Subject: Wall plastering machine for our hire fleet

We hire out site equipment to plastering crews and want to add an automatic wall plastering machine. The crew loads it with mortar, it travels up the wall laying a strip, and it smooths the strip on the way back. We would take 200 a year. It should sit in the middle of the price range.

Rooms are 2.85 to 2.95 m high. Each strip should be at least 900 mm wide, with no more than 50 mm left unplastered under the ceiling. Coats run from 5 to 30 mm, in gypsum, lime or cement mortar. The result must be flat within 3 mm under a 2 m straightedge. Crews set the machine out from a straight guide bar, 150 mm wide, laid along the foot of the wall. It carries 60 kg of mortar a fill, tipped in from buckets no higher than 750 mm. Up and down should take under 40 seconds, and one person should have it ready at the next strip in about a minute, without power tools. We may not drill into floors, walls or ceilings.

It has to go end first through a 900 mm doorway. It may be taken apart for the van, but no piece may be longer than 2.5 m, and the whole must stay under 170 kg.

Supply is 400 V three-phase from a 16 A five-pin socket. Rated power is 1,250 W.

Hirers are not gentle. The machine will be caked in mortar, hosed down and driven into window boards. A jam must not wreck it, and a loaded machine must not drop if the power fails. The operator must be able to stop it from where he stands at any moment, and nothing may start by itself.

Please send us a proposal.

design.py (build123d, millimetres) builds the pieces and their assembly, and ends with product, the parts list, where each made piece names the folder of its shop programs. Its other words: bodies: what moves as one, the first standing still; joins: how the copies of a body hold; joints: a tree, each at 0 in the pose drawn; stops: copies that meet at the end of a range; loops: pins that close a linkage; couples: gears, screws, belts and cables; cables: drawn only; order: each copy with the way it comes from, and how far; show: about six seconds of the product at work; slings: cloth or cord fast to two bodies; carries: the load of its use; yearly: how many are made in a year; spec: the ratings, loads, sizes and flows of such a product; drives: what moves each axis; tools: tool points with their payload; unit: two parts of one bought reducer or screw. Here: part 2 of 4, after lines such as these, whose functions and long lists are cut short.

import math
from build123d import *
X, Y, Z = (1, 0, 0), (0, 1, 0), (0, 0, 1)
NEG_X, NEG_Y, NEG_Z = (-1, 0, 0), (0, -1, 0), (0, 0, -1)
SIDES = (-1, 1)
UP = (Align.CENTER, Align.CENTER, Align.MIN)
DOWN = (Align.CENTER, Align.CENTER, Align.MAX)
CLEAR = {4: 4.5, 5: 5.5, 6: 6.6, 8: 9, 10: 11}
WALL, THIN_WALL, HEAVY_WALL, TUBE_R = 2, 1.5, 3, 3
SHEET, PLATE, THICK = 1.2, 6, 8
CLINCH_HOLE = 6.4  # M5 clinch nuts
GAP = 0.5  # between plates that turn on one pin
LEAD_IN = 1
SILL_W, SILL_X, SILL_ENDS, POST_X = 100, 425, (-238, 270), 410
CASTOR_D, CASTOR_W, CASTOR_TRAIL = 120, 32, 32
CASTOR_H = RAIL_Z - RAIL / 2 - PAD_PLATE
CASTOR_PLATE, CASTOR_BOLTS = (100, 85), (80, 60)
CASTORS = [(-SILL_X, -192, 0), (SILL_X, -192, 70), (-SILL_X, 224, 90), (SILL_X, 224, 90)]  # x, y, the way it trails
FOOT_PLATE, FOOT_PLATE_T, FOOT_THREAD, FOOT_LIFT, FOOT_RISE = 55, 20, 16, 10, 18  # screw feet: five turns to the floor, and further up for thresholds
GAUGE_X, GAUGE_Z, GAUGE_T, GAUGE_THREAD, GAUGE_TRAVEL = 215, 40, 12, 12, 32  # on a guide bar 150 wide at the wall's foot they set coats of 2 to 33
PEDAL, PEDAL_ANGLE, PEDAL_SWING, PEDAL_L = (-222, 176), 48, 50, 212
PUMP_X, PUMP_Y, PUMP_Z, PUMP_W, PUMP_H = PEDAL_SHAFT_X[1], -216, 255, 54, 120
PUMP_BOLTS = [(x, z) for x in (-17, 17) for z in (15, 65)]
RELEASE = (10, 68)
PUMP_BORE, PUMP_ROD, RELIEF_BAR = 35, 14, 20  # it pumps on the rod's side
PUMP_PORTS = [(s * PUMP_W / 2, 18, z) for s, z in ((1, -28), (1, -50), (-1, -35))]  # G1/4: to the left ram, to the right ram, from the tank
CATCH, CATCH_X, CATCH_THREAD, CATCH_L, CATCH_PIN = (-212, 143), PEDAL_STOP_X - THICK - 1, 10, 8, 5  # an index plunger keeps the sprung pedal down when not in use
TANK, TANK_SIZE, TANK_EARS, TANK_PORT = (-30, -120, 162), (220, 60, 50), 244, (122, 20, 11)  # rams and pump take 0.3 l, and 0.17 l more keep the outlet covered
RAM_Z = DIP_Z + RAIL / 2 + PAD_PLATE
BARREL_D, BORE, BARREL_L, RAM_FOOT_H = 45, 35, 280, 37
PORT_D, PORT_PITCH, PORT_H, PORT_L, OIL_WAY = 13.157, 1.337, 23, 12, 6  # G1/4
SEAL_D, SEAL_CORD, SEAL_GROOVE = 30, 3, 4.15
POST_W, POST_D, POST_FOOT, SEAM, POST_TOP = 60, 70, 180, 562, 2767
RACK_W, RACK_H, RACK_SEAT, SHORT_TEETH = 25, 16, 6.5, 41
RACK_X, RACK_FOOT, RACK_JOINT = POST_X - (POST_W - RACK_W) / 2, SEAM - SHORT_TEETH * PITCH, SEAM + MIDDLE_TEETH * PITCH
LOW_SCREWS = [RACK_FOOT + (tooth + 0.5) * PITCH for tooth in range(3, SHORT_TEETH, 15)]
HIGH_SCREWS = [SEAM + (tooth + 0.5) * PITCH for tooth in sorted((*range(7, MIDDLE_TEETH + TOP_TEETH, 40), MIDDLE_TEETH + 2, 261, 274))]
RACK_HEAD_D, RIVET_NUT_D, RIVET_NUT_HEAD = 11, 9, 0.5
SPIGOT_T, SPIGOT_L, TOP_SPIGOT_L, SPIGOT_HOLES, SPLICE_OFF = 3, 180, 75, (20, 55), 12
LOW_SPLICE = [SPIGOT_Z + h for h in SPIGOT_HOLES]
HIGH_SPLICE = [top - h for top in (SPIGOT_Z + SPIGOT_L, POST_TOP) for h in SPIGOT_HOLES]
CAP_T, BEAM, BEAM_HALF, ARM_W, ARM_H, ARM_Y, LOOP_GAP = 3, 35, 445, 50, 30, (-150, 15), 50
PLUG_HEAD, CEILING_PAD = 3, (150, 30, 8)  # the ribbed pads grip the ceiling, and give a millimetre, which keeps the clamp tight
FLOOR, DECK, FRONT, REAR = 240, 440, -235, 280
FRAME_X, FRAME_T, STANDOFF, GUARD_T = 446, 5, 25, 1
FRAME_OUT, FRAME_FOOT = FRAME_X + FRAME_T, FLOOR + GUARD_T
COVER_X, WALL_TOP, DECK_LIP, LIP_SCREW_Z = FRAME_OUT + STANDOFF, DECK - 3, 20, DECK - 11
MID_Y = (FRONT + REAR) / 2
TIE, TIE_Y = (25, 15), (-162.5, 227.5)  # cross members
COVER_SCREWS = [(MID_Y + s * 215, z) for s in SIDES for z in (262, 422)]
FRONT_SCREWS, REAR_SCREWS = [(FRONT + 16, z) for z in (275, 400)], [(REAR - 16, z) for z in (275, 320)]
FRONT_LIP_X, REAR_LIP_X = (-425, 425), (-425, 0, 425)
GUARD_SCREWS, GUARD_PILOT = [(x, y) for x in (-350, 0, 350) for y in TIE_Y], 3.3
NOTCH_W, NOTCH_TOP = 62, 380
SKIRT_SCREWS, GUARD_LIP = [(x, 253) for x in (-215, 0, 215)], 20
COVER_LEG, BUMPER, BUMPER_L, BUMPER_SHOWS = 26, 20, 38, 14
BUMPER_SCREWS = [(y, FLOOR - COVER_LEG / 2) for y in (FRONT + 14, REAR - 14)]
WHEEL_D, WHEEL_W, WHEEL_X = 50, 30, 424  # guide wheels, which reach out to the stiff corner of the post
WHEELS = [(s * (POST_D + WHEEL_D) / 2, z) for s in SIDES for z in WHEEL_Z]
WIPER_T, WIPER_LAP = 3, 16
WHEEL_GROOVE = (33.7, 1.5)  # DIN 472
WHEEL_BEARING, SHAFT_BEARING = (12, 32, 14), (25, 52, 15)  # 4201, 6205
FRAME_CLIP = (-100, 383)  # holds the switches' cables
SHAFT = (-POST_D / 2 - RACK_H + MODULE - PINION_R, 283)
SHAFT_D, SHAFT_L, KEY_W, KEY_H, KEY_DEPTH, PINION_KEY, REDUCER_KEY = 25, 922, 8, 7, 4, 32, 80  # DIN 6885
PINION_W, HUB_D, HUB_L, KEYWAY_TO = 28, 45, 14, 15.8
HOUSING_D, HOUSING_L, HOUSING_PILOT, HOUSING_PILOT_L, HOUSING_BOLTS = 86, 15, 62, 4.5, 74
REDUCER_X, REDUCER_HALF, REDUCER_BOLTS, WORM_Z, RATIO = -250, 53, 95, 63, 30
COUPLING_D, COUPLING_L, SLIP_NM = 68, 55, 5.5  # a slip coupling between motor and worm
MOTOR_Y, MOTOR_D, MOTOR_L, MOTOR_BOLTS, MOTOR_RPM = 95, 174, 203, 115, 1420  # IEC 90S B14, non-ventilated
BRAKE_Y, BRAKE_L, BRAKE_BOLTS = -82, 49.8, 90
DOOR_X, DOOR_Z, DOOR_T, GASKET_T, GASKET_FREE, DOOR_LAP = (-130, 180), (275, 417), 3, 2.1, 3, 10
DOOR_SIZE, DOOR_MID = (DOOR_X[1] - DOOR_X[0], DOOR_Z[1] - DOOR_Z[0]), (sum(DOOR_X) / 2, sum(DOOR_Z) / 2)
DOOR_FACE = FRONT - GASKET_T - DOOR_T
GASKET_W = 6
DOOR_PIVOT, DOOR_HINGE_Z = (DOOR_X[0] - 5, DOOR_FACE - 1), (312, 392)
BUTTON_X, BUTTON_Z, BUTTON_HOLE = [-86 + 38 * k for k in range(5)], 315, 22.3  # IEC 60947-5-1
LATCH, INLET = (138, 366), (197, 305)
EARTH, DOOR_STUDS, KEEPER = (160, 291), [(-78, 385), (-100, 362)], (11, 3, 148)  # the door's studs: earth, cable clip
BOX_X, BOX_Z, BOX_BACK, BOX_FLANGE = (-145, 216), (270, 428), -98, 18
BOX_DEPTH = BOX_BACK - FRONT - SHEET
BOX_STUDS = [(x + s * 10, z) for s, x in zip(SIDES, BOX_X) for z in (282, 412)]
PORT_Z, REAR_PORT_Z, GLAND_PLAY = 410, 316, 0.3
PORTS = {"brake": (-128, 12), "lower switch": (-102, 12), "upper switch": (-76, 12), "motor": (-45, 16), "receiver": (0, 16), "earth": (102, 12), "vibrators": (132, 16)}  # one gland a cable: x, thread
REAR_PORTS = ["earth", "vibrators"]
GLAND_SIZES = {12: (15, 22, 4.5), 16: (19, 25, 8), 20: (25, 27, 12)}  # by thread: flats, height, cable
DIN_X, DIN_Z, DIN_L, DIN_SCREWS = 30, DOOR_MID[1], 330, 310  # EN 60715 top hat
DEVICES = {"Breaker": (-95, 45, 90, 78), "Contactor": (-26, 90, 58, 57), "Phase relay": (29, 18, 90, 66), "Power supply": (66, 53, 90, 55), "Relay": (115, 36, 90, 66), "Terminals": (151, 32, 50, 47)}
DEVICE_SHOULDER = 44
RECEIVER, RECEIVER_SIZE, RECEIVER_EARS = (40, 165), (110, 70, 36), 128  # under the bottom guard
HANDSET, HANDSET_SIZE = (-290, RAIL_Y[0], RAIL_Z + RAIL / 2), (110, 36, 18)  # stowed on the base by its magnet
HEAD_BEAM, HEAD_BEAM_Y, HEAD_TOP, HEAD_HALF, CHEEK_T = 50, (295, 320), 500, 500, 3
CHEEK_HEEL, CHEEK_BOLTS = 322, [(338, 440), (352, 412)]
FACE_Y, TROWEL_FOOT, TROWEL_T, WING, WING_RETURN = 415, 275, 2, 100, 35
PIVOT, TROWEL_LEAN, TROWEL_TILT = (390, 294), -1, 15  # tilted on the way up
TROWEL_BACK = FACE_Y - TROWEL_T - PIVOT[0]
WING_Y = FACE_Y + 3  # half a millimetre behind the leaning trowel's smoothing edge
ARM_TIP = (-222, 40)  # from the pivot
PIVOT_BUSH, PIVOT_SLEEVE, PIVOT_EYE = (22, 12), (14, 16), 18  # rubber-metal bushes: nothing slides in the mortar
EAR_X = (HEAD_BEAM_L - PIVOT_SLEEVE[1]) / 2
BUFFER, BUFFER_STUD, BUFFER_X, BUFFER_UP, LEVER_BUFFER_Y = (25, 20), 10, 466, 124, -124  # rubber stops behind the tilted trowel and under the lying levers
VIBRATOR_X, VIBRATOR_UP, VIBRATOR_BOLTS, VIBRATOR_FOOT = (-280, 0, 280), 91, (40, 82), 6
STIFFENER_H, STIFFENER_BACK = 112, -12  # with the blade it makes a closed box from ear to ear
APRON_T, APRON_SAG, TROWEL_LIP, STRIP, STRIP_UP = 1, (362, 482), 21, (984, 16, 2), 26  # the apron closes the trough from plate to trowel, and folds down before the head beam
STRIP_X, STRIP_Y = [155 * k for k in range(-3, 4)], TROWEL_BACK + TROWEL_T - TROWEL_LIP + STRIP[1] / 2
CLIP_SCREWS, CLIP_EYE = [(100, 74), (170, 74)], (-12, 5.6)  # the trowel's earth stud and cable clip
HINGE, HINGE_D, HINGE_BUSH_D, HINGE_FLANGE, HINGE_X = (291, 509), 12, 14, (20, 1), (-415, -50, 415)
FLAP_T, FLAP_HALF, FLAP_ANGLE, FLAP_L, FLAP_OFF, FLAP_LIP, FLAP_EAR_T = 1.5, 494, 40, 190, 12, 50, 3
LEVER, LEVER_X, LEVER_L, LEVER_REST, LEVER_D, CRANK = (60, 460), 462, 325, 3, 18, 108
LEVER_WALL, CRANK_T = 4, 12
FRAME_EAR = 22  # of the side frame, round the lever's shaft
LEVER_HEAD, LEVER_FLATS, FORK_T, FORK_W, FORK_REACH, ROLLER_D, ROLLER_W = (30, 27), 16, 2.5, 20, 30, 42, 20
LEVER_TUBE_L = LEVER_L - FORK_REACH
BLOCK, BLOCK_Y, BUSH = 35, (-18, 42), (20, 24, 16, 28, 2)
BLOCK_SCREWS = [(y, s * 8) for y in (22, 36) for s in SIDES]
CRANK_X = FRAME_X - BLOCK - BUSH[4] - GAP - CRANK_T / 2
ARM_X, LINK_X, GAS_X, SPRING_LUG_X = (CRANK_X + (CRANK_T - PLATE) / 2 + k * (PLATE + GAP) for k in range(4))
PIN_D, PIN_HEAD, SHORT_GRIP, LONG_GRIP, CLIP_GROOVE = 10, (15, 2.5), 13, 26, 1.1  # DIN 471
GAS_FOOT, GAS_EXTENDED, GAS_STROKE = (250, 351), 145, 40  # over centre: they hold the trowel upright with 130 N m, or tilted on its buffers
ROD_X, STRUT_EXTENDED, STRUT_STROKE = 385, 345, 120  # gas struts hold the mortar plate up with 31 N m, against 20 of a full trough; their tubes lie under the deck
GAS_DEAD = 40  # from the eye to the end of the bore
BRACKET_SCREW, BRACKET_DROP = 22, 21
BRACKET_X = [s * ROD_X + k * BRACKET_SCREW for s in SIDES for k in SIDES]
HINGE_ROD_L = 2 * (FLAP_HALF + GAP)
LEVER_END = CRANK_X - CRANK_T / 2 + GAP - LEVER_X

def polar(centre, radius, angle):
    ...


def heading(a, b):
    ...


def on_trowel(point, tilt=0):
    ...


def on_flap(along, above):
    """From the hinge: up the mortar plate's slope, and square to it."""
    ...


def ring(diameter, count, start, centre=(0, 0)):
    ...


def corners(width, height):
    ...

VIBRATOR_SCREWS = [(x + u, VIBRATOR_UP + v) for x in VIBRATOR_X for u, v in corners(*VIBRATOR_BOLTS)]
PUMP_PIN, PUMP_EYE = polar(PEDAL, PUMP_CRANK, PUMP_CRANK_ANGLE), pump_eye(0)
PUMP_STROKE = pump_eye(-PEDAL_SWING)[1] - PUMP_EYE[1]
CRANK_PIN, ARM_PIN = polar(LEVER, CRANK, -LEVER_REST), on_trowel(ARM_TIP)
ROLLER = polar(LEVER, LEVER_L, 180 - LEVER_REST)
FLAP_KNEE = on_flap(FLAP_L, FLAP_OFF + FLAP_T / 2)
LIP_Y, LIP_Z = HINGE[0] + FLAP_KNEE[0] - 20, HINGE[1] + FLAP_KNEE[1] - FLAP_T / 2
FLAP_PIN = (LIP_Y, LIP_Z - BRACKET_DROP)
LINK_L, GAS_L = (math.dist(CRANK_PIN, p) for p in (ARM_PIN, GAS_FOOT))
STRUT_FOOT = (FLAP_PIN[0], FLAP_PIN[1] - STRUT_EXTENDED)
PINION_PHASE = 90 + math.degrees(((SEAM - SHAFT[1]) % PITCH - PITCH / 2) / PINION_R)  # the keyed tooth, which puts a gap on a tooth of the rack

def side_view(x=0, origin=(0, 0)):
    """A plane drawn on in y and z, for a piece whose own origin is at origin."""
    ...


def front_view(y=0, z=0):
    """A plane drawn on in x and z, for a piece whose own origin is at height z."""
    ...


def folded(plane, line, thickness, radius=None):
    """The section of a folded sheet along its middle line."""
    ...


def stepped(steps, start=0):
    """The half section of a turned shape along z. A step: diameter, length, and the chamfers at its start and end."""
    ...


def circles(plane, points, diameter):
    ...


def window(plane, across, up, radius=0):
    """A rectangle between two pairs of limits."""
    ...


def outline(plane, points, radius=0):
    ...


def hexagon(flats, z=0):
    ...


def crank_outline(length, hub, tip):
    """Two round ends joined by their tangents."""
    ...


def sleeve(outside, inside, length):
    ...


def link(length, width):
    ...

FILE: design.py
def make_bearing_housing():
    _, seat, width = SHAFT_BEARING
    with BuildPart() as housing:
        revolve(stepped([(HOUSING_D, HOUSING_L, 1, 0), (HOUSING_PILOT - 0.2, HOUSING_PILOT_L, 0, 0.5)], -HOUSING_L))
        revolve(stepped([(seat - 7, 1.5), (seat, width, 0, -0.5)], HOUSING_PILOT_L - width - 1.5), mode=Mode.SUBTRACT)
        Hole(10 / 2)  # for pressing the shaft out
        with Locations(*ring(HOUSING_BOLTS, 4, 45)):
            Hole(CLEAR[5] / 2)
    return housing.part


# ---------------------------------------------------------------- carriage covers

def make_deck():
    view, half, top = side_view(0, (0, DECK)), COVER_X + SHEET, DECK - SHEET / 2
    front, rear, inner, face = FRONT - SHEET / 2, REAR + SHEET / 2, POST_X - POST_W / 2 - 4, -POST_D / 2 - 2
    rack_out, outer = RACK_X + RACK_W / 2 + 3, FRAME_X - 3
    at_post = [(inner, face - RACK_H), (rack_out, face - RACK_H), (rack_out, face), (outer, face), (outer, -face), (rack_out, -face), (rack_out, 4 - face), (inner, 4 - face)]
    at_ear = [(FRAME_X - 1, LEVER[0] - FRAME_EAR - 2), (FRAME_OUT + 1, LEVER[0] - FRAME_EAR - 2), (FRAME_OUT + 1, LEVER[0] + BLOCK_Y[1] + 4), (FRAME_X - 1, LEVER[0] + BLOCK_Y[1] + 4)]
    crank_in, crank_out, link_end = CRANK_X - CRANK_T / 2 - 2, CRANK_X + CRANK_T / 2 + 2, CRANK_PIN[0] + 22
    at_links = [(crank_in, LEVER[0] - 6), (crank_out, LEVER[0] - 6), (crank_out, 142), (SPRING_LUG_X + 4, 142), (SPRING_LUG_X + 4, link_end), (crank_in - 3, link_end), (crank_in - 3, STRUT_FOOT[0] + 11),
                (ROD_X - 10, STRUT_FOOT[0] + 11), (ROD_X - 10, 97), (crank_in, 97)]
    with BuildPart() as deck:
        extrude(folded(view, [(front, DECK - DECK_LIP), (front, top), (rear, top), (rear, DECK - DECK_LIP)], SHEET), half, both=True)
        for s in SIDES:
            for opening in (at_post, at_ear, at_links):
                extrude(outline(Plane.XY, [(s * x, y) for x, y in opening], 1), 2 * SHEET, both=True, mode=Mode.SUBTRACT)
        extrude(circles(Plane.XY, [(s * LEVER_X, LEVER_BUFFER_Y) for s in SIDES], CLEAR[6]), -SHEET, mode=Mode.SUBTRACT)
        extrude(circles(front_view(FRONT, DECK), [(x, LIP_SCREW_Z) for x in FRONT_LIP_X], CLEAR[5]), SHEET, mode=Mode.SUBTRACT)
        extrude(circles(front_view(REAR, DECK), [(x, LIP_SCREW_Z) for x in REAR_LIP_X], CLEAR[5]), -SHEET, mode=Mode.SUBTRACT)
    return deck.part


def make_post_wiper():
    """Under the deck, it sweeps both wheel tracks."""
    inner, outer = RACK_X + RACK_W / 2 + 1 - POST_X, FRAME_X - GAP - POST_X
    with BuildPart() as wiper:
        extrude(window(Plane.XY, (inner, outer), [s * (POST_D / 2 + WIPER_LAP) for s in SIDES], 2), WIPER_T)
        extrude(window(Plane.XY, (-POST_W / 2, POST_W / 2 + 1), (-POST_D / 2, POST_D / 2), 1), WIPER_T, mode=Mode.SUBTRACT)
    return wiper.part


def make_front_wall():
    view, x = front_view(0, FLOOR), FRAME_OUT + SHEET / 2
    with BuildPart() as wall:
        extrude(folded(Plane.XY, [(-x, 26), (-x, SHEET / 2), (x, SHEET / 2), (x, 26)], SHEET), WALL_TOP - FLOOR)
        extrude(window(view, (DOOR_X[0] + DOOR_LAP, DOOR_X[1] - DOOR_LAP), (DOOR_Z[0] + DOOR_LAP, DOOR_Z[1] - DOOR_LAP), 4), -SHEET, mode=Mode.SUBTRACT)
        extrude(window(view, (PUMP_X - NOTCH_W / 2, PUMP_X + NOTCH_W / 2), (FLOOR - 10, NOTCH_TOP), 3), -SHEET, mode=Mode.SUBTRACT)
        extrude(circles(view, [INLET], 20 + GLAND_PLAY), -SHEET, mode=Mode.SUBTRACT)
        extrude(circles(view, BOX_STUDS, 4), -SHEET, mode=Mode.SUBTRACT)
        extrude(circles(view, [(x, LIP_SCREW_Z) for x in FRONT_LIP_X], CLINCH_HOLE), -SHEET, mode=Mode.SUBTRACT)
        extrude(circles(view, SKIRT_SCREWS, CLEAR[5]), -SHEET, mode=Mode.SUBTRACT)
        extrude(circles(side_view(0, (FRONT, FLOOR)), FRONT_SCREWS, CLEAR[5]), COVER_X, both=True, mode=Mode.SUBTRACT)
    return wall.part


def make_rear_wall():
    view, x = front_view(0, FLOOR), FRAME_OUT + SHEET / 2
    with BuildPart() as wall:
        extrude(folded(Plane.XY, [(-x, -26), (-x, -SHEET / 2), (x, -SHEET / 2), (x, -26)], SHEET), 95)
        extrude(window(view, (1 - FRAME_X, FRAME_X - 1), (FLOOR, WALL_TOP)), SHEET)
        with BuildSketch(view):  # air for the motor, and slots for the trowel arms
            with Locations((REDUCER_X, SHAFT[1] + WORM_Z)):
                with GridLocations(12, 66, 12, 2):
                    SlotOverall(60, 7, rotation=90)
            with Locations((-ARM_X, 340), (ARM_X, 340)):
                SlotOverall(100, 11, rotation=90)
        extrude(amount=SHEET, mode=Mode.SUBTRACT)
        for x, size in map(PORTS.get, REAR_PORTS):
            extrude(circles(view, [(x, REAR_PORT_Z)], size + GLAND_PLAY), SHEET, mode=Mode.SUBTRACT)
        extrude(circles(view, [(x, LIP_SCREW_Z) for x in REAR_LIP_X], CLINCH_HOLE), SHEET, mode=Mode.SUBTRACT)
        extrude(circles(side_view(0, (REAR, FLOOR)), REAR_SCREWS, CLEAR[5]), COVER_X, both=True, mode=Mode.SUBTRACT)
    return wall.part


def make_side_cover():
    view, y, leg = side_view(0, (MID_Y, FLOOR)), (REAR - FRONT - SHEET) / 2, COVER_LEG
    reach = SHEET + GAP - STANDOFF
    with BuildPart() as cover:
        extrude(folded(Plane.XY.offset(-leg), [(reach, -y), (SHEET / 2, -y), (SHEET / 2, y), (reach, y)], SHEET), WALL_TOP - FLOOR + leg)
        extrude(outline(view, [(FRONT + 45, FLOOR - 2 * leg), (REAR - 45, FLOOR - 2 * leg), (REAR - 70, FLOOR), (FRONT + 70, FLOOR)], 5), SHEET, mode=Mode.SUBTRACT)
        extrude(circles(view, COVER_SCREWS + BUMPER_SCREWS, CLEAR[5]), SHEET, mode=Mode.SUBTRACT)
    return cover.part


def make_corner_bumper():
    """Its origin is at the mouth of its screw hole."""
    foot = -COVER_LEG / 2 - BUMPER_SHOWS
    with BuildPart() as bumper:
        extrude(window(Plane.XY.offset(foot), (-BUMPER, 0), (-BUMPER / 2, BUMPER / 2)), BUMPER_L)
        extrude(circles(Plane.YZ, [(0, 0)], 5), -14, mode=Mode.SUBTRACT)
    return bumper.part


def make_bottom_guard():
    lip = FRONT + SHEET + GUARD_T / 2
    with BuildPart() as guard:
        extrude(window(Plane.XY, (1 - FRAME_X, FRAME_X - 1), (FRONT + 6, REAR - 4), 3), GUARD_T)
        extrude(folded(Plane.YZ, [(lip, GUARD_LIP), (lip, GUARD_T / 2), (lip + 10, GUARD_T / 2)], GUARD_T), SKIRT_SCREWS[-1][0] + 12, both=True)
        extrude(circles(front_view(FRONT, FLOOR), SKIRT_SCREWS, CLINCH_HOLE), -5, mode=Mode.SUBTRACT)
        for s in SIDES:
            extrude(window(Plane.XY, (s * (POST_X - POST_W / 2 - 5), s * COVER_X), (-POST_D / 2 - RACK_H - 5, POST_D / 2 + 7), 3), GUARD_T, mode=Mode.SUBTRACT)
            extrude(window(Plane.XY, (s * (WHEEL_X - WHEEL_W / 2 - 3), s * COVER_X), [e * (POST_D / 2 + WHEEL_D + 3) for e in SIDES], 3), GUARD_T, mode=Mode.SUBTRACT)
        extrude(window(Plane.XY, (PUMP_X - NOTCH_W / 2, PUMP_X + NOTCH_W / 2), (FRONT - 10, TIE_Y[0] - TIE[0] / 2), 3), GUARD_T, mode=Mode.SUBTRACT)
        extrude(window(Plane.XY, (REDUCER_X - REDUCER_HALF - 4, REDUCER_X + REDUCER_HALF + 14), (SHAFT[0] - 74, SHAFT[0] + 75), 3), GUARD_T, mode=Mode.SUBTRACT)
        with Locations(*GUARD_SCREWS):
            Hole(CLEAR[4] / 2)
        with Locations(RECEIVER):
            Hole(10)
            with GridLocations(RECEIVER_EARS, 0, 2, 1):
                Hole(CLEAR[5] / 2)
    return guard.part


def make_control_box():
    view, left, right = front_view(0, FLOOR), BOX_X[0] + SHEET / 2, BOX_X[1] - SHEET / 2
    back, rim = -SHEET / 2, SHEET / 2 - BOX_DEPTH
    with BuildPart() as box:
        extrude(folded(Plane.XY.offset(BOX_Z[0] + SHEET - FLOOR), [(left - BOX_FLANGE, rim), (left, rim), (left, back), (right, back), (right, rim), (right + BOX_FLANGE, rim)], SHEET), BOX_Z[1] - BOX_Z[0] - 2 * SHEET)
        for x, size in PORTS.values():
            extrude(circles(view, [(x, PORT_Z)], size + GLAND_PLAY), SHEET, mode=Mode.SUBTRACT)
        extrude(circles(view, BOX_STUDS, 5), BOX_DEPTH, mode=Mode.SUBTRACT)
    return box.part


def make_box_end():
    with BuildPart() as end:
        extrude(folded(Plane.YZ, [(0, SHEET / 2), (SHEET / 2 - BOX_DEPTH, SHEET / 2), (SHEET / 2 - BOX_DEPTH, 10)], SHEET), (BOX_X[1] - BOX_X[0]) / 2 + 3, both=True)
    return end.part


def make_door():
    view = front_view(0, FLOOR)
    with BuildPart() as door:
        extrude(window(view, DOOR_X, DOOR_Z, 3), -DOOR_T)
        extrude(circles(view, [(x, BUTTON_Z) for x in BUTTON_X], BUTTON_HOLE), -DOOR_T, mode=Mode.SUBTRACT)
        extrude(circles(view, [LATCH], 16.3), -DOOR_T, mode=Mode.SUBTRACT)
    return door.part


def make_latch_keeper():
    with BuildPart() as keeper:
        Box(*KEEPER, align=(Align.MIN, Align.MIN, Align.CENTER))
    return keeper.part


def make_door_gasket():
    with BuildPart() as gasket:
        with BuildSketch(Plane.XZ):
            RectangleRounded(DOOR_SIZE[0], DOOR_SIZE[1] + 4, 3)
            RectangleRounded(DOOR_SIZE[0] - 2 * GASKET_W, DOOR_SIZE[1] - 2 * GASKET_W, 4, mode=Mode.SUBTRACT)
        extrude(amount=GASKET_FREE)  # soft EPDM sponge: the shut door squeezes it by 30%, at 0.04 MPa
    return gasket.part


# ---------------------------------------------------------------- head

def cheek_plate(face):
    """Closes the end of the wedge of mortar before the trowel."""
    view = side_view(0, PIVOT)
    with BuildPart() as cheek:
        extrude(outline(view, [(372, TROWEL_FOOT - 3), (face, TROWEL_FOOT - 3), (face, HEAD_TOP), (CHEEK_HEEL, HEAD_TOP), (CHEEK_HEEL, 425)]), CHEEK_T)
        fillet([e for e in cheek.edges().filter_by(Axis.X) if e.center().Y < 0], 5)
        extrude(circles(view, [PIVOT], CLEAR[10]), CHEEK_T, mode=Mode.SUBTRACT)
        extrude(circles(view, CHEEK_BOLTS, CLEAR[8]), CHEEK_T, mode=Mode.SUBTRACT)
    return cheek.part


def make_left_cheek():
    return cheek_plate(FACE_Y)


def make_wing_cheek():
    y, x = WING_Y - PIVOT[0] - CHEEK_T / 2, WING - CHEEK_T / 2
    with BuildPart() as cheek:
        add(cheek_plate(WING_Y - 8))
        extrude(folded(Plane.XY.offset(TROWEL_FOOT - 3 - PIVOT[1]), [(CHEEK_T / 2, y - 9), (CHEEK_T / 2, y), (x, y), (x, y - WING_RETURN)], CHEEK_T, 4), HEAD_TOP - TROWEL_FOOT + 3)
    return cheek.part


def make_trowel():
    y, top = TROWEL_BACK + TROWEL_T / 2, HEAD_TOP - PIVOT[1] - TROWEL_T / 2
    with BuildPart() as trowel:
        extrude(folded(Plane.YZ, [(y, TROWEL_FOOT - PIVOT[1]), (y, top), (y + TROWEL_T / 2 - TROWEL_LIP, top)], TROWEL_T), HEAD_HALF - 1, both=True)
        extrude(circles(Plane.XY.offset(top), [(x, STRIP_Y) for x in STRIP_X], CLINCH_HOLE), TROWEL_T, both=True, mode=Mode.SUBTRACT)
    return trowel.part


def make_trowel_stiffener():
    low, high = (VIBRATOR_UP + s * (STIFFENER_H - TROWEL_T) / 2 for s in SIDES)
    back = STIFFENER_BACK + TROWEL_T / 2
    with BuildPart() as channel:
        extrude(folded(Plane.YZ, [(TROWEL_BACK, low), (back, low), (back, high), (TROWEL_BACK, high)], TROWEL_T), EAR_X - THICK / 2, both=True)
        extrude(circles(front_view(STIFFENER_BACK), CLIP_SCREWS, CLINCH_HOLE), -TROWEL_T, mode=Mode.SUBTRACT)
        with Locations(*[Plane((x, STIFFENER_BACK, z), X, NEG_Y) for x, z in VIBRATOR_SCREWS]):
            CounterSinkHole(RIVET_NUT_D / 2, RIVET_NUT_D / 2 + RIVET_NUT_HEAD, 2 * TROWEL_T, 90)
    return channel.part


def make_trowel_arm():
    """Its root spans the stiffener's back from web to web."""
    low, high = (VIBRATOR_UP + s * (STIFFENER_H / 2 - 2 * TROWEL_T) for s in SIDES)
    y, z = ARM_TIP
    with BuildPart() as arm:
        extrude(outline(Plane.YZ, [(STIFFENER_BACK, low), (STIFFENER_BACK, high), (STIFFENER_BACK - 8, high), (STIFFENER_BACK - 36, 78), (y - 11, z + 11), (y - 11, z - 11)]), PLATE / 2, both=True)
        fillet([e for e in arm.edges().filter_by(Axis.X) if e.center().Y < STIFFENER_BACK - 10], 10)
        extrude(circles(Plane.YZ, [ARM_TIP], PIN_D), PLATE, both=True, mode=Mode.SUBTRACT)
    return arm.part


def make_trowel_ear():
    with BuildPart() as ear:
        extrude(window(Plane.YZ, (-PIVOT_EYE, TROWEL_BACK), (-PIVOT_EYE, VIBRATOR_UP + STIFFENER_H / 2 + 4)), THICK / 2, both=True)
        fillet(ear.edges().filter_by(Axis.X).group_by(Axis.Y)[0], 10)
        extrude(circles(Plane.YZ, [(0, 0)], PIVOT_BUSH[0]), THICK, both=True, mode=Mode.SUBTRACT)
    return ear.part


def make_apron():
    above, top = FLAP_OFF + FLAP_T + APRON_T / 2, HEAD_TOP - PIVOT[1] + APRON_T / 2
    on_plate = [(HINGE[0] + y, HINGE[1] + z) for y, z in (on_flap(STRIP_UP + STRIP[1] / 2, above), on_flap(-14, above))]
    on_lip = [on_trowel((STRIP_Y + y, top)) for y in (-STRIP[1], STRIP[1] / 2)]
    with BuildPart() as apron:
        extrude(folded(side_view(0, HINGE), [*on_plate, APRON_SAG, *on_lip], APRON_T, 10), HEAD_HALF - 2, both=True)
        for strip in STRIPS:
            extrude(circles(Plane(swung(0, HINGE).inverse() * strip), [(x, 0) for x in STRIP_X], CLEAR[5]), 2 * APRON_T, both=True, mode=Mode.SUBTRACT)
    return apron.part


def make_apron_strip():
    with BuildPart() as strip:
        with BuildSketch():
            RectangleRounded(*STRIP[:2], 2)
        extrude(amount=STRIP[2])
        with Locations(*[(x, 0) for x in STRIP_X]):
            Hole(CLEAR[5] / 2)
    return strip.part


def make_mortar_plate():
    knee_y, knee_z = FLAP_KNEE
    middle, edge, flat = FLAP_OFF + FLAP_T / 2, FLAP_HALF - FLAP_T / 2, FLAP_HALF - 2 * FLAP_T - 1
    slope = Plane((0, *on_flap(-10, 0)), NEG_X, (0, *on_flap(1, 0)))
    lip = Plane.XY.offset(knee_z)
    with BuildPart() as plate:
        extrude(folded(slope, [(-edge, 10), (-edge, -middle), (edge, -middle), (edge, 10)], FLAP_T), FLAP_L + 4)
        fillet(plate.edges().filter_by(Axis.X).group_by(Axis.Z)[0], 10)
        extrude(folded(Plane.YZ, [on_flap(FLAP_L - 20, middle), FLAP_KNEE, (knee_y - FLAP_LIP, knee_z), (knee_y - FLAP_LIP, knee_z - 13)], FLAP_T), flat, both=True)
        extrude(circles(Plane.YZ, [(0, 0)], HINGE_D + 0.3), HEAD_HALF, both=True, mode=Mode.SUBTRACT)
        extrude(circles(lip, [(x, LIP_Y - HINGE[0]) for x in BRACKET_X], CLEAR[5]), FLAP_T, both=True, mode=Mode.SUBTRACT)
        extrude(circles(Plane((0, *on_flap(STRIP_UP, FLAP_OFF)), X, (0, *on_flap(0, 1))), [(x, 0) for x in STRIP_X], CLINCH_HOLE), 2 * FLAP_T, both=True, mode=Mode.SUBTRACT)
        with BuildSketch(lip):  # oiling slots over the struts
            with Locations(*[(s * ROD_X, LIP_Y - HINGE[0]) for s in SIDES]):
                SlotOverall(24, 7, rotation=90)
        extrude(amount=FLAP_T, both=True, mode=Mode.SUBTRACT)
    return plate.part


def make_plate_ear():
    with BuildPart() as ear:
        extrude(outline(Plane.YZ, [on_flap(-10, FLAP_OFF), on_flap(70, FLAP_OFF), on_flap(70, 6), on_flap(8, -10), on_flap(-10, -10)]), FLAP_EAR_T / 2, both=True)
        fillet(ear.edges().filter_by(Axis.X).group_by(Axis.Z)[0], 10)
        extrude(circles(Plane.YZ, [(0, 0)], HINGE_D + 0.3), FLAP_EAR_T, both=True, mode=Mode.SUBTRACT)
    return ear.part


def make_hinge_rod():
    with BuildPart() as rod:
        revolve(stepped([(HINGE_D, HINGE_ROD_L, LEAD_IN, LEAD_IN)]))
        with Locations((0, 0, 0), (0, 0, HINGE_ROD_L)):
            Cylinder(6 / 2, 2 * 14, mode=Mode.SUBTRACT)
    return rod.part


def make_rod_bracket():
    x = PLATE / 2 + GAP + FORK_T / 2
    with BuildPart() as bracket:
        extrude(folded(Plane.XZ, [(BRACKET_SCREW + 9, -FORK_T / 2), (x, -FORK_T / 2), (x, -BRACKET_DROP - 11)], FORK_T), 11, both=True)
        fillet(bracket.edges().filter_by(Axis.X).group_by(Axis.Z)[0], 10)
        extrude(circles(Plane.YZ, [(0, -BRACKET_DROP)], PIN_D + 0.2), BRACKET_SCREW, mode=Mode.SUBTRACT)
        with Locations((BRACKET_SCREW, 0)):
            Hole(CLEAR[5] / 2)
    return bracket.part


def make_trowel_link():
    return link(LINK_L, 12)


def make_pivot_block():
    with BuildPart() as block:
        extrude(window(Plane.YZ, BLOCK_Y, (-BLOCK / 2, BLOCK / 2)), BLOCK / 2, both=True)
        extrude(circles(Plane.YZ, [(0, 0)], BUSH[1]), BLOCK, both=True, mode=Mode.SUBTRACT)
        chamfer(block.edges().filter_by(GeomType.CIRCLE), LEAD_IN / 2)
        extrude(circles(Plane.YZ, BLOCK_SCREWS, 6), BLOCK, both=True, mode=Mode.SUBTRACT)
    return block.part


def make_lever_shaft():
    """Along z, with the lever's socket at the origin."""
    head_d, head_l = LEVER_HEAD
    with BuildPart() as shaft:
        revolve(stepped([(BUSH[0] - 0.04, -LEVER_END - head_l / 2, 0.5, 0), (head_d, head_l, 0, 1)], LEVER_END))
        with BuildSketch(Plane.XY.offset(LEVER_END)):  # the square for the crank
            Circle(head_d)
            Rectangle(LEVER_FLATS - 0.05, LEVER_FLATS - 0.05, mode=Mode.SUBTRACT)
        extrude(amount=CRANK_T - GAP, mode=Mode.SUBTRACT)
        extrude(circles(Plane.XY.offset(LEVER_END), [(0, 0)], 6), 14, mode=Mode.SUBTRACT)
        extrude(circles(Plane.YZ, [(0, 0)], LEVER_D), head_d, mode=Mode.SUBTRACT)
    return shaft.part


def make_lever_tube():
    return sleeve(LEVER_D, LEVER_D - 2 * LEVER_WALL, LEVER_TUBE_L)

def make_roller_fork():
    x = (ROLLER_W + GAP + FORK_T) / 2
    with BuildPart() as fork:
        extrude(folded(Plane.XY, [(-x, -FORK_W / 2), (-x, FORK_REACH - FORK_T / 2), (x, FORK_REACH - FORK_T / 2), (x, -FORK_W / 2)], FORK_T), FORK_W / 2, both=True)
        extrude(circles(Plane.YZ, [(0, 0)], PIN_D + 0.2), ROLLER_W, both=True, mode=Mode.SUBTRACT)
    return fork.part


def make_trip_roller():
    with BuildPart() as roller:
        revolve(stepped([(ROLLER_D, ROLLER_W, 2, 2)], -ROLLER_W / 2))
        Hole(PIN_D / 2 + 0.1)
    return roller.part


def make_lever_crank():
    with BuildPart() as crank:
        extrude(crank_outline(CRANK, 18, 11), CRANK_T / 2, both=True)
        with BuildSketch(Plane.YZ):
            RectangleRounded(LEVER_FLATS, LEVER_FLATS, 1)
            with Locations((CRANK, 0)):
                Circle(PIN_D / 2)
        extrude(amount=CRANK_T, both=True, mode=Mode.SUBTRACT)
    return crank.part


# ---------------------------------------------------------------- standard parts

HEADS = {  # diameter or width over flats, height, key
    "ISO4762": {5: (8.5, 5, 4), 6: (10, 6, 5), 8: (13, 8, 6), 10: (16, 10, 8)},
    "ISO7380": {5: (9.5, 2.75, 3), 6: (10.5, 3.3, 4), 8: (14, 4.4, 5)},
    "ISO4017": {8: (13, 5.3, 0), 10: (16, 6.4, 0), 12: (18, 7.5, 0)},
}
SCREWS = {
    "Pump screw": ("ISO7380", 6, 16), "Tank screw": ("ISO7380", 6, 10), "Castor bolt": ("ISO4017", 8, 12), "Thickness screw": ("ISO4017", GAUGE_THREAD, 65), "Ram screw": ("ISO4762", 8, 20), "Rod screw": ("ISO4762", 10, 25),
    "Bush screw": ("ISO7380", 5, 12), "Splice screw": ("ISO7380", 6, 16), "Rack screw": ("ISO7380", 6, 20), "Pad screw": ("ISO7380", 5, 8), "Cup screw": ("ISO7380", 5, 8), "Housing screw": ("ISO4762", 5, 20),
    "Reducer screw": ("ISO4762", 8, 20), "Brake screw": ("ISO4762", 5, 60), "Cover screw": ("ISO7380", 5, 10), "Wall screw": ("ISO7380", 5, 8),
    "Deck screw": ("ISO7380", 5, 8), "Cheek screw": ("ISO4017", 8, 12), "Pivot bolt": ("ISO4017", 10, 40), "Strip screw": ("ISO7380", 5, 10), "Bumper screw": ("ISO7380", 5, 12), "Receiver screw": ("ISO7380", 5, 12),
    "Vibrator screw": ("ISO4762", 6, 20),
    "Clip screw": ("ISO7380", 5, 8), "End screw": ("ISO7380", 6, 12), "Bracket screw": ("ISO7380", 5, 12), "Block screw": ("ISO7380", 6, 20),
}


def screw(standard, d, length):
    width, height, key = HEADS[standard][d]
    with BuildPart() as part:
        revolve(stepped([(d, length, 0.6, 0)], -length))
        if key:
            revolve(stepped([(width, height, 0, 0.7 if standard == "ISO4762" else height - 0.8)]))
            extrude(hexagon(key, height), -0.6 * height, mode=Mode.SUBTRACT)
        else:
            extrude(hexagon(width), height)
    return part.part


def nut(d, flats, height, collar=0):
    with BuildPart() as part:
        extrude(hexagon(flats), height)
        if collar:
            revolve(stepped([(flats - 1, collar, 0, collar / 3)], height))
        Hole(d / 2)
    return part.part


def circlip(groove):
    with BuildPart() as clip:
        with BuildSketch():
            Circle(groove / 2 + 1.8)
            with Locations((groove / 2 + 1.3, 0)):
                RectangleRounded(4, 7, 1.2)
            Circle(groove / 2, mode=Mode.SUBTRACT)
            Rectangle(groove, 1, align=(Align.MIN, Align.CENTER), mode=Mode.SUBTRACT)
        extrude(amount=1)
    return clip.part


def make_bore_circlip():
    with BuildPart() as clip:
        add(sleeve(WHEEL_GROOVE[0], 28, 1.2))
        extrude(window(Plane.XY, (0, WHEEL_D), (-4, 4)), 1.2, mode=Mode.SUBTRACT)
    return clip.part


def parallel_key(length):
    with BuildPart() as key:
        with BuildSketch():
            SlotOverall(length, KEY_W)
        extrude(amount=KEY_H)
    return key.part


def round_part(steps, start=0, bore=0):
    with BuildPart() as part:
        revolve(stepped(steps, start))
        if bore:
            Hole(bore / 2)
    return part.part


def make_rivet_nut():
    with BuildPart() as part:
        revolve(stepped([(RIVET_NUT_D, 14, 0, -RIVET_NUT_HEAD)], -14))
        revolve(stepped([(6, 8), (7.2, 7)], -14), mode=Mode.SUBTRACT)
    return part.part


def make_clinch_nut():
    return round_part([(CLINCH_HOLE, 0.9), (8.7, 2)], -0.9, 5)


def make_standoff():
    with BuildPart() as part:
        extrude(hexagon(8), STANDOFF)
        Cylinder(5 / 2, 6, align=DOWN)
        with Locations((0, 0, STANDOFF)):
            Hole(5 / 2, 12)
    return part.part


def make_seal():
    with BuildPart() as seal:
        Torus((SEAL_D + SEAL_CORD) / 2, SEAL_CORD / 2)
    return seal.part


# ---------------------------------------------------------------- bought units

AXLE_Z = CASTOR_D / 2 - CASTOR_H


def make_castor_plate():
    with BuildPart() as plate:
        with BuildSketch():
            RectangleRounded(*CASTOR_PLATE, 7.5)
        extrude(amount=-3)
        with Locations(*corners(*CASTOR_BOLTS)):
            Hole(CLEAR[8] / 2)
        revolve(stepped([(18, 2.5, 2, 0), (12, 9.1), (58, 5, 0, 4)], -19.6))  # ball race and king pin
    return plate.part


def make_castor_fork():
    half = CASTOR_W / 2 + 5
    with BuildPart() as fork:
        extrude(folded(Plane.YZ, [(1.5 - half, AXLE_Z - 20), (1.5 - half, -15.5), (half - 1.5, -15.5), (half - 1.5, AXLE_Z - 20)], 3), CASTOR_D, both=True)
        extrude(outline(Plane.XZ, [(-44, 0), (CASTOR_TRAIL - 8, AXLE_Z - 14), (CASTOR_TRAIL + 17, AXLE_Z - 14), (32, 0)], 10), CASTOR_D, both=True, mode=Mode.INTERSECT)
        revolve(stepped([(64, 6, 0, 3)], -14))
        Hole(6.1)
        extrude(circles(Plane.XZ, [(CASTOR_TRAIL, AXLE_Z)], 10), half, both=True)
        for s in SIDES:
            with BuildSketch(Plane((CASTOR_TRAIL, s * half, AXLE_Z), X, (0, s, 0))):
                RegularPolygon(8, 6, major_radius=False)
            extrude(amount=6)
    return fork.part


def make_castor_wheel():
    with BuildPart() as wheel:
        Cylinder(CASTOR_D / 2, CASTOR_W)
        fillet(wheel.edges().filter_by(GeomType.CIRCLE), 7)
        with Locations((0, 0, -CASTOR_W / 2), (0, 0, CASTOR_W / 2)):
            Cylinder(40, 12, mode=Mode.SUBTRACT)
        Cylinder(14, CASTOR_W + 3.6)
        Hole(5.05)
    return wheel.part


def make_screw_foot():
    with BuildPart() as foot:
        revolve(stepped([(80, 22, 0, 17), (20, 13), (FOOT_THREAD, 60, 0, 1)], -35))
        extrude(hexagon(24), -9)
    return foot.part


def make_pump():
    half = PUMP_W / 2
    with BuildPart() as pump:
        extrude(window(Plane.XY, (-half, half), (-half, half), 3), 85)
        extrude(window(Plane.XY.offset(85), (1 - half, half - 1), (1 - half, half - 1), 10), PUMP_H - 93)
        revolve(stepped([(22, 8, 0, 1)], PUMP_H - 8))  # relief valve's cap
        revolve(stepped([(PUMP_ROD + 0.1, 4), (PUMP_BORE + 0.1, 12 + PUMP_STROKE)]), mode=Mode.SUBTRACT)
        extrude(circles(front_view(half), PUMP_BOLTS, 6), 10, mode=Mode.SUBTRACT)
        extrude(circles(front_view(-half), [RELEASE], 8.1), -4, mode=Mode.SUBTRACT)
        extrude(circles(front_view(4 - half), [RELEASE], 12.1), -4.1, mode=Mode.SUBTRACT)
        extrude(circles(front_view(-half), [(RELEASE[0] + 12, RELEASE[1] - 6), (RELEASE[0] - 6, RELEASE[1] + 12)], 4), 6)  # the release lever's stops
        for x, y, z in PUMP_PORTS:
            extrude(window(Plane.XY, (x - math.copysign(PORT_L + 1, x), x), (y - 9, y + 9)), z - 10)
        for x, y, z in PUMP_PORTS:
            extrude(circles(Plane.YZ.offset(x), [(y, z)], PORT_D), -math.copysign(PORT_L, x), mode=Mode.SUBTRACT)
    return pump.part


def make_oil_tank():
    length, width, height = TANK_SIZE
    with BuildPart() as tank:
        extrude(window(Plane.XY, (-length / 2, length / 2), (-width / 2, width / 2), 2), height)
        extrude(window(Plane.XY, (-TANK_EARS / 2 - 10, TANK_EARS / 2 + 10), (-10, 10), 5), 2)
        revolve(stepped([(30, 12, 0, 2)], height))  # filler with breather
        extrude(circles(Plane.YZ.offset(TANK_PORT[0]), [TANK_PORT[1:]], 18), -13)
        extrude(circles(Plane.YZ.offset(TANK_PORT[0]), [TANK_PORT[1:]], PORT_D), -PORT_L, mode=Mode.SUBTRACT)
        extrude(circles(Plane.YZ.offset(TANK_PORT[0]), [TANK_PORT[1:]], OIL_WAY), -14, mode=Mode.SUBTRACT)
        extrude(window(Plane.XY.offset(1), (1 - length / 2, length / 2 - 1), (1 - width / 2, width / 2 - 1), 1), height - 2, mode=Mode.SUBTRACT)
        extrude(circles(Plane.XY, [(s * TANK_EARS / 2, 0) for s in SIDES], CLEAR[6]), 2, mode=Mode.SUBTRACT)
    return tank.part


def make_pump_piston():
    drop = PUMP_Z - PUMP_EYE[1]
    with BuildPart() as piston:
        revolve(stepped([(PUMP_ROD, drop - 5), (PUMP_BORE, 10)], 11))
        extrude(window(Plane.YZ, (-6, 6), (0, 12)), PLATE / 2, both=True)
        extrude(circles(Plane.YZ, [(0, 0)], 18), PLATE / 2, both=True)
        extrude(circles(Plane.YZ, [(0, 0)], PIN_D), PLATE, both=True, mode=Mode.SUBTRACT)
    return piston.part


def make_release_lever():
    with BuildPart() as lever:
        revolve(stepped([(12, 4), (8, 4.1), (14, 7, 0, 1)], -8))
        extrude(window(Plane.XY.offset(2), (0, 42), (-4, 4), 3), 4)
    return lever.part


def make_hose_fitting():
    with BuildPart() as fitting:
        revolve(stepped([(PORT_D, 11), (14, 30, 0, 1)], -9))
        extrude(hexagon(17, 2), 8)
        Hole(OIL_WAY / 2)
    return fitting.part


def along_y(y, z=0):
    return Plane((0, y, z), X, Y)


def make_reducer():
    with BuildPart() as case:
        extrude(window(Plane.YZ, (-72, 72), (-72, 102), 14), 32, both=True)
        extrude(circles(Plane.YZ, [(0, 0)], 110), REDUCER_HALF, both=True)
        extrude(circles(along_y(BRAKE_Y, WORM_Z), [(0, 0)], 62), MOTOR_Y - BRAKE_Y)
        extrude(circles(along_y(MOTOR_Y, WORM_Z), [(0, 0)], 140), -10)
        extrude(circles(along_y(BRAKE_Y, WORM_Z), [(0, 0)], 103), 9)
        for diameter, half in ((98, 14.1), (40.1, REDUCER_HALF)):
            extrude(circles(Plane.YZ, [(0, 0)], diameter), half, both=True, mode=Mode.SUBTRACT)
        for diameter, start, end in ((19.1, BRAKE_Y, 0), (31, -40.1, 40), (36.1, 40, MOTOR_Y), (95, MOTOR_Y - 4, MOTOR_Y)):
            extrude(circles(along_y(start, WORM_Z), [(0, 0)], diameter), end - start, mode=Mode.SUBTRACT)
        extrude(circles(along_y(MOTOR_Y, WORM_Z), ring(MOTOR_BOLTS, 4, 45), CLEAR[8]), -10, mode=Mode.SUBTRACT)
        extrude(circles(along_y(BRAKE_Y, WORM_Z), ring(BRAKE_BOLTS, 3, 270), 5), 9, mode=Mode.SUBTRACT)
        extrude(circles(Plane.YZ.offset(REDUCER_HALF), ring(REDUCER_BOLTS, 4, 45), 8), -14, mode=Mode.SUBTRACT)
    return case.part


def make_worm_wheel():
    with BuildPart() as wheel:
        extrude(circles(Plane.YZ, [(0, 0)], 96), 14, both=True)
        extrude(circles(Plane.YZ, [(0, 0)], 40), REDUCER_HALF + 3, both=True)
        extrude(circles(Plane.YZ, [(0, 0)], SHAFT_D), 60, both=True, mode=Mode.SUBTRACT)
        extrude(window(Plane.YZ, (-KEY_W / 2, KEY_W / 2), (0, KEYWAY_TO)), 60, both=True, mode=Mode.SUBTRACT)
    return wheel.part


def make_worm():
    with BuildPart() as worm:
        revolve(stepped([(19, 72, 1, 0), (29, 80.1), (36, MOTOR_Y - 43.2)], -112))
        extrude(window(Plane.XY.offset(-108), (0, 12), (-3, 3)), 18)  # the brake's key
        extrude(circles(Plane.XY.offset(MOTOR_Y), [(0, 0)], 24), -50, mode=Mode.SUBTRACT)
        extrude(window(Plane.XY.offset(MOTOR_Y), (0, 15.3), (-4, 4)), -50, mode=Mode.SUBTRACT)
    return worm.part


def make_coupling_housing():
    """IEC 90 B14 on both faces; the motor's is at z = 0."""
    with BuildPart() as housing:
        revolve(stepped([(140, COUPLING_L), (95, 3, 0, LEAD_IN)]))
        revolve(stepped([(95, COUPLING_L - 5, -LEAD_IN, 0), (COUPLING_D + 2, COUPLING_L)]), mode=Mode.SUBTRACT)
        with Locations(*ring(MOTOR_BOLTS, 4, 45)):
            Hole(CLEAR[8] / 2)
    return housing.part


def make_slip_coupling():
    with BuildPart() as coupling:
        revolve(stepped([(COUPLING_D, COUPLING_L - 5, LEAD_IN, LEAD_IN), (24, 50, 0, LEAD_IN)], 5))
        extrude(window(Plane.XY.offset(COUPLING_L + 5), (0, 15), (-4, 4)), 40)
        revolve(stepped([(24, 45, -LEAD_IN, 0)], 5), mode=Mode.SUBTRACT)
        extrude(window(Plane.XY, (0, 15.3), (-4, 4)), 50, mode=Mode.SUBTRACT)
    return coupling.part


def make_motor():
    shield = 15
    with BuildPart() as motor:
        revolve(stepped([(166, shield, 8, 0), (152, MOTOR_L - shield - 60), (166, 18), (140, 42), (95, 3)], -MOTOR_L))
        with BuildSketch(Plane.XY.offset(-60)):
            with PolarLocations(MOTOR_D / 2 - 7, 28):
                Rectangle(13.8, 3)
        extrude(amount=60 + shield - MOTOR_L)
        extrude(window(Plane.XY.offset(-62), (60, 134), (-49, 49), 5), -98)  # terminal box
        revolve(stepped([(24.1, 37), (81, 100.2), (24.1, MOTOR_L)], 3 - MOTOR_L), mode=Mode.SUBTRACT)
        extrude(circles(Plane.XY, ring(MOTOR_BOLTS, 4, 45), 8), -14, mode=Mode.SUBTRACT)
    return motor.part


def make_motor_rotor():
    with BuildPart() as rotor:
        revolve(stepped([(24, 25.1), (80, 100), (24, MOTOR_L - 90.1, 0, 1)], 15 - MOTOR_L))
        extrude(window(Plane.XY.offset(5), (0, 15), (-4, 4)), 40)
    return rotor.part


def make_brake():
    with BuildPart() as brake:
        revolve(stepped([(103, 7), (100, 13), (103, BRAKE_L - 20, 0, 1)]))
        revolve(stepped([(31, 6.9), (80, 7.2), (31, BRAKE_L)]), mode=Mode.SUBTRACT)
        with Locations(*ring(BRAKE_BOLTS, 3, 90)):
            Hole(5.3 / 2)
    return brake.part


def make_brake_disc():
    with BuildPart() as disc:
        revolve(stepped([(79, 7), (30, 13)], 7))
        Hole(19 / 2)
        extrude(window(Plane.XY, (0, 12.3), (-3, 3)), 30, mode=Mode.SUBTRACT)
    return disc.part


def make_vibrator():
    """Along z, its foot on y = 0."""
    with BuildPart() as vibrator:
        with Locations((0, -38, 0)):
            add(round_part([(66, 40, 6, 1), (60, 70), (66, 40, 1, 6)], -75))
        extrude(window(Plane.XY, (-22, 22), (-20, 0)), 28, both=True)
        extrude(window(Plane.XZ, (-49, 49), (-29, 29), 6), VIBRATOR_FOOT)
        extrude(window(Plane.XY, (20, 44), (-54, -22), 3), 12, both=True)  # terminal box
        extrude(circles(Plane.XZ, corners(*VIBRATOR_BOLTS[::-1]), CLEAR[6]), VIBRATOR_FOOT, mode=Mode.SUBTRACT)
    return vibrator.part


def gas_tube(stroke):
    seal = stroke + GAS_DEAD
    with BuildPart() as tube:
        extrude(circles(along_y(18), [(0, 0)], 15), seal - 12)
        extrude(window(Plane.YZ, (0, 19), (-4, 4)), PLATE / 2, both=True)
        extrude(circles(Plane.YZ, [(0, 0)], 17), PLATE / 2, both=True)
        extrude(circles(Plane.YZ, [(0, 0)], PIN_D + 0.1), PLATE, both=True, mode=Mode.SUBTRACT)
        extrude(circles(along_y(seal), [(0, 0)], 13), -stroke - 6, mode=Mode.SUBTRACT)
        extrude(circles(along_y(seal), [(0, 0)], 6.1), 20, mode=Mode.SUBTRACT)
    return tube.part


def gas_rod(stroke, extended):
    seal = stroke + GAS_DEAD
    with BuildPart() as rod:
        extrude(circles(along_y(-7), [(0, 0)], 5.95), seal + 7 - extended)
        extrude(circles(along_y(seal - extended), [(0, 0)], 12.9), -6)
        extrude(circles(Plane.YZ, [(0, 0)], 17), PLATE / 2, both=True)
        extrude(circles(Plane.YZ, [(0, 0)], PIN_D + 0.1), PLATE, both=True, mode=Mode.SUBTRACT)
    return rod.part


def make_button_body():
    with BuildPart() as body:
        revolve(stepped([(22, 14), (29.5, 11, 0, 1.5)], -14))
        revolve(stepped([(14, 6), (10.1, 5), (22.6, 12)], -10), mode=Mode.SUBTRACT)
    return body.part


def button_cap(head):
    return round_part([(13.9, 2), (10, 9), *head], -6)


def make_contact_block():
    with BuildPart() as block:
        Cylinder(29 / 2, 14, align=DOWN)
        extrude(window(Plane.XY.offset(-14), (-15, 15), (-19, 19), 2), -34)
        Cylinder(22 / 2, 13, align=DOWN, mode=Mode.SUBTRACT)
    return block.part


def cable_gland(size):
    flats, height, bore = GLAND_SIZES[size]
    with BuildPart() as gland:
        revolve(stepped([(size, 14), (flats - 1, height - 6, 0, 3)], -8))
        for z in (0, 8):
            extrude(hexagon(flats, z), 5)
        Hole(bore / 2)
    return gland.part


def make_cable_clip():
    with BuildPart() as clip:
        extrude(window(Plane.XY, (-6, 6), (CLIP_EYE[0] - 1, 6)), 1)
        extrude(circles(Plane.YZ, [CLIP_EYE], 11), 6, both=True)
        extrude(circles(Plane.YZ, [CLIP_EYE], 9), 6, both=True, mode=Mode.SUBTRACT)
        Hole(5.3 / 2)
    return clip.part


def make_latch():
    with BuildPart() as latch:
        extrude(window(Plane.XY, (-10, 10), (-29, 29), 5), 3)
        Cylinder(8, 8, align=DOWN)
        Hole(4.05)
    return latch.part


def make_latch_handle():
    with BuildPart() as handle:
        extrude(window(Plane.XY.offset(3), (-6, 6), (-25, 25), 4), 5)
        revolve(stepped([(6, 6), (8, 11.1)], -14.1))
    return handle.part


def make_latch_cam():
    behind = DOOR_FACE - FRONT - SHEET - KEEPER[1]
    with BuildPart() as cam:
        extrude(window(Plane.XY.offset(behind), (-8, 42), (-7, 7)), -2)
        for s in SIDES:  # ramps that draw the door in
            extrude(outline(Plane.YZ.offset(20), [(s * 2, behind), (s * 7.5, behind), (s * 7.5, behind - 1.7)]), 25, dir=X, mode=Mode.SUBTRACT)
        extrude(outline(Plane.XZ, [(37, behind), (42.5, behind), (42.5, behind - 1.7)]), 8, both=True, mode=Mode.SUBTRACT)
        revolve(stepped([(12, 5)], -14.1))
        Hole(3)
    return cam.part


def make_wall_leaf():
    stand = FRONT - DOOR_PIVOT[1]
    with BuildPart() as leaf:
        revolve(stepped([(7, 7), (3, 12.2), (7, 7)], -13.1))
        extrude(window(Plane.XY, (-13, 0), (stand - 1.2, stand)), 13.1, both=True)
        for z in (-13.1, 6.1):
            extrude(window(Plane.XY.offset(z), (-2, 0), (0, stand)), 7)
    return leaf.part


def make_door_leaf():
    with BuildPart() as leaf:
        Cylinder(3.5, 12)
        extrude(window(Plane.XY, (0, 17), (-0.5, DOOR_FACE - DOOR_PIVOT[1])), 6, both=True)
        Hole(1.55)
    return leaf.part


def make_din_rail():
    with BuildPart() as rail:
        extrude(folded(Plane.YZ, [(-7, -17.5), (-7, -13), (-0.5, -13), (-0.5, 13), (-7, 13), (-7, 17.5)], 1, 0.5), DIN_L / 2, both=True)
        extrude(circles(Plane.XZ, [(s * DIN_SCREWS / 2, 0) for s in SIDES], CLEAR[5]), 2, mode=Mode.SUBTRACT)
    return rail.part


def rail_device(name):
    _, width, height, depth = DEVICES[name]
    half, nose = width / 2, min(22, height / 2 - 13)
    with BuildPart() as device:
        extrude(window(Plane.YZ, (-DEVICE_SHOULDER, -3), (-height / 2, height / 2)), half, both=True)
        extrude(window(Plane.YZ, (-depth, 5 - DEVICE_SHOULDER), (-nose, nose), 2), half, both=True)
        extrude(window(Plane.YZ, (-7.5, -6.5), (-17.5, 17.5)), half, both=True, mode=Mode.SUBTRACT)
        extrude(window(Plane.YZ, (-7, 0), (-17, 17)), half, both=True, mode=Mode.SUBTRACT)
        with BuildSketch(Plane.XZ.offset(DEVICE_SHOULDER)):  # terminal screws
            with GridLocations(14, height - 14, int(half // 7), 2):
                Circle(3.5)
        extrude(amount=-5, mode=Mode.SUBTRACT)
    return device.part


def make_receiver():
    length, width, height = RECEIVER_SIZE
    with BuildPart() as receiver:
        extrude(window(Plane.XY, (-length / 2, length / 2), (-width / 2, width / 2), 6), -height)
        extrude(window(Plane.XY, (-RECEIVER_EARS / 2 - 8, RECEIVER_EARS / 2 + 8), (-9, 9), 4), -3)
        revolve(stepped([(18, 14, 0, 2)]))  # cable outlet
        extrude(circles(Plane.XY, [(s * RECEIVER_EARS / 2, 0) for s in SIDES], CLEAR[5]), -3, mode=Mode.SUBTRACT)
    return receiver.part


def make_handset():
    length, width, height = HANDSET_SIZE
    with BuildPart() as handset:
        extrude(window(Plane.XY, (-length / 2, length / 2), (-width / 2, width / 2), 8), height)
        extrude(circles(Plane.XY.offset(height), [(20 * k, 0) for k in range(3)], 14), 2)  # start, up, down
        extrude(circles(Plane.XY.offset(height), [(-32, 0)], 24), 8)  # stop
    return handset.part


def make_arm_plug():
    with BuildPart() as plug:
        with BuildSketch():
            RectangleRounded(ARM_W, ARM_H, TUBE_R)
        extrude(amount=PLUG_HEAD)
        fillet(plug.edges().group_by(Axis.Z)[-1], 2)
        with BuildSketch():
            RectangleRounded(ARM_W - 2 * THIN_WALL, ARM_H - 2 * THIN_WALL, TUBE_R - THIN_WALL)
            Rectangle(ARM_W - 7, ARM_H - 7, mode=Mode.SUBTRACT)
        extrude(amount=-14)
    return plug.part


def make_ceiling_pad():
    length, width, height = CEILING_PAD
    with BuildPart() as pad:
        Box(length, width, height, align=UP)
        with BuildSketch(Plane.XY.offset(height)):
            with GridLocations(0, width / 4, 1, 3):
                Rectangle(length, 3)
        extrude(amount=-3, mode=Mode.SUBTRACT)
    return pad.part


def make_catch_body():
    with BuildPart() as body:
        revolve(stepped([(CATCH_THREAD, CATCH_L, 0.6, 0)], -CATCH_L))
        extrude(hexagon(13), 15)
        Hole(CATCH_PIN / 2 + 0.03)
    return body.part


def make_catch_knob():
    return round_part([(CATCH_PIN, CATCH_PIN + CATCH_L + 15, 0.4, 0), (13, 10), (21, 10, 3, 2)], -CATCH_L - CATCH_PIN)


def make_plug():
    with BuildPart() as plug:
        for z, width, depth, radius in ((0, 78, 46, 14), (28, 76, 46, 16), (56, 56, 40, 16), (72, 32, 28, 12)):
            with BuildSketch(Plane.XY.offset(z)):
                RectangleRounded(width, depth, radius)
        loft()
        extrude(circles(Plane.XZ, [(0, 56)], 20), 30)  # cord sleeve
        with Locations((-20, 28, 26), (20, 28, 26), (-10, 28, 12), (10, 28, 12), (0, 28, 42)):  # three phases, neutral and earth
            Box(2, 22, 8)
    return plug.part


# ---------------------------------------------------------------- where each copy sits

def at(point, axis=Z, x_dir=None):
    return Location(Plane(point, x_dir or (Y if axis[0] else X), axis))


def swung(x, point, angle=0):
    """At y, z of point, turned about x."""
    return Pos(x, *point) * Rot(angle, 0, 0)


def out(side):
    return (side, 0, 0)


def slanted(angle):
    return (0, *polar((0, 0), 1, angle))


TROWEL = swung(0, PIVOT, TROWEL_LEAN)
PEDAL_WAY = 180 + PEDAL_ANGLE
CASTOR_FORKS = [Pos(x, y, CASTOR_H) * Rot(0, 0, way) for x, y, way in CASTORS]
RAMS = [at((s * POST_X, 0, RAM_Z), Z, out(-s)) for s in SIDES]
REDUCER, SHAFT_TURN = Pos(REDUCER_X, *SHAFT), Rot(PINION_PHASE - 90, 0, 0)
KEY_AT = SHAFT_TURN * Pos(0, 0, SHAFT_D / 2 - KEY_DEPTH)
MOTOR, BRAKE = REDUCER * at((0, MOTOR_Y + COUPLING_L, WORM_Z), NEG_Y), REDUCER * at((0, BRAKE_Y, WORM_Z), NEG_Y)
GUIDES = [at((s * WHEEL_X, y, z), out(-s)) for s in SIDES for y, z in WHEELS]
WHEEL_PINS = [at((s * FRAME_X, y, z), out(-s), Z) for s in SIDES for y, z in WHEELS]
CUPS = [at((s * FRAME_X, *SHAFT), out(-s)) for s in SIDES]
HOUSINGS = [at((s * FRAME_OUT, *SHAFT), out(-s)) for s in SIDES]
CONTROLS = [at((x, DOOR_FACE, BUTTON_Z), NEG_Y) for x in BUTTON_X]
LATCH_AT = at((LATCH[0], DOOR_FACE, LATCH[1]), NEG_Y)
RACK_HOLES = [(s * RACK_X, z) for heights in (LOW_SCREWS, HIGH_SCREWS) for s in SIDES for z in heights]
SPLICES = [at((s * (POST_X - SPLICE_OFF), POST_D / 2, z), Y) for heights in (LOW_SPLICE, HIGH_SPLICE) for s in SIDES for z in heights]
BACK_STUDS = [at((x, BOX_BACK - SHEET, z), NEG_Y) for x, z in (*((DIN_X + s * DIN_SCREWS / 2, DIN_Z) for s in SIDES), EARTH)]
GLAND_NAMES = {12: "Small", 16: "Power", 20: "Inlet"}
GLANDS = {size: [at((PORTS[name][0], wall, z), Y) for wall, z, names in ((BOX_BACK, PORT_Z, PORTS), (REAR, REAR_PORT_Z, REAR_PORTS)) for name in names if PORTS[name][1] == size] for size in (12, 16)}
GLANDS[20] = [at((INLET[0], FRONT, INLET[1]), NEG_Y)]
DOOR_EARTH, DOOR_CLIP = (at((x, DOOR_FACE + DOOR_T, z), Y, Z) for x, z in DOOR_STUDS)
SWITCH_CLIP = at((-FRAME_OUT, *FRAME_CLIP), NEG_X, NEG_Y)
TROWEL_EARTH, CLIP = (TROWEL * at((x, STIFFENER_BACK, z), NEG_Y) for x, z in CLIP_SCREWS)
CHEEK_OUT = HEAD_HALF + CHEEK_T
GAS_WAY = heading(GAS_FOOT, CRANK_PIN)
SHORT_PINS = ([at((PUMP_X - PLATE / 2, *p), NEG_X) for p in (PUMP_PIN, PUMP_EYE)]
              + [at((s * (x + head * PLATE / 2), *p), out(s * head)) for x, head, p in ((GAS_X, -1, GAS_FOOT), (ARM_X, -1, ARM_PIN), (ROD_X, 1, STRUT_FOOT), (ROD_X + GAP + FORK_T, 1, FLAP_PIN)) for s in SIDES])
LONG_PINS = [at((s * (CRANK_X - CRANK_T / 2), *CRANK_PIN), out(-s)) for s in SIDES] + [at((s * (LEVER_X + (ROLLER_W + GAP) / 2 + FORK_T), *ROLLER), out(s)) for s in SIDES]
SHAFT_ENDS = [at((s * HINGE_ROD_L / 2, *HINGE), out(s)) for s in SIDES] + [at((s * (CRANK_X - CRANK_T / 2), *LEVER), out(-s)) for s in SIDES]
VIBRATOR_SEATS = [TROWEL * at((x, STIFFENER_BACK, z), NEG_Y) for x, z in VIBRATOR_SCREWS]
PIVOTS = [at((s * EAR_X, *PIVOT), out(s)) for s in SIDES]
TROWEL_SEATS = [TROWEL * Rot(TROWEL_TILT, 0, 0) * at((s * BUFFER_X, STIFFENER_BACK - BUFFER[1], BUFFER_UP), Y, out(s)) for s in SIDES]
STRIPS = [swung(0, HINGE) * swung(0, on_flap(STRIP_UP, FLAP_OFF + FLAP_T + APRON_T), -FLAP_ANGLE), TROWEL * Pos(0, STRIP_Y, HEAD_TOP - PIVOT[1] + APRON_T)]
HOSE_ENDS = ([ram * at((BARREL_D / 2, 0, PORT_H), X) for ram in RAMS] + [Pos(PUMP_X, PUMP_Y, PUMP_Z) * at(port, out(port[0])) for port in PUMP_PORTS] + [Pos(TANK) * at(TANK_PORT, X)])
CATCH_AT = at((CATCH_X - THICK / 2, *CATCH), NEG_X)
REDUCER_SEATS = [REDUCER * at((REDUCER_HALF + FRAME_T, y, z), X) for y, z in ring(REDUCER_BOLTS, 4, 45)]
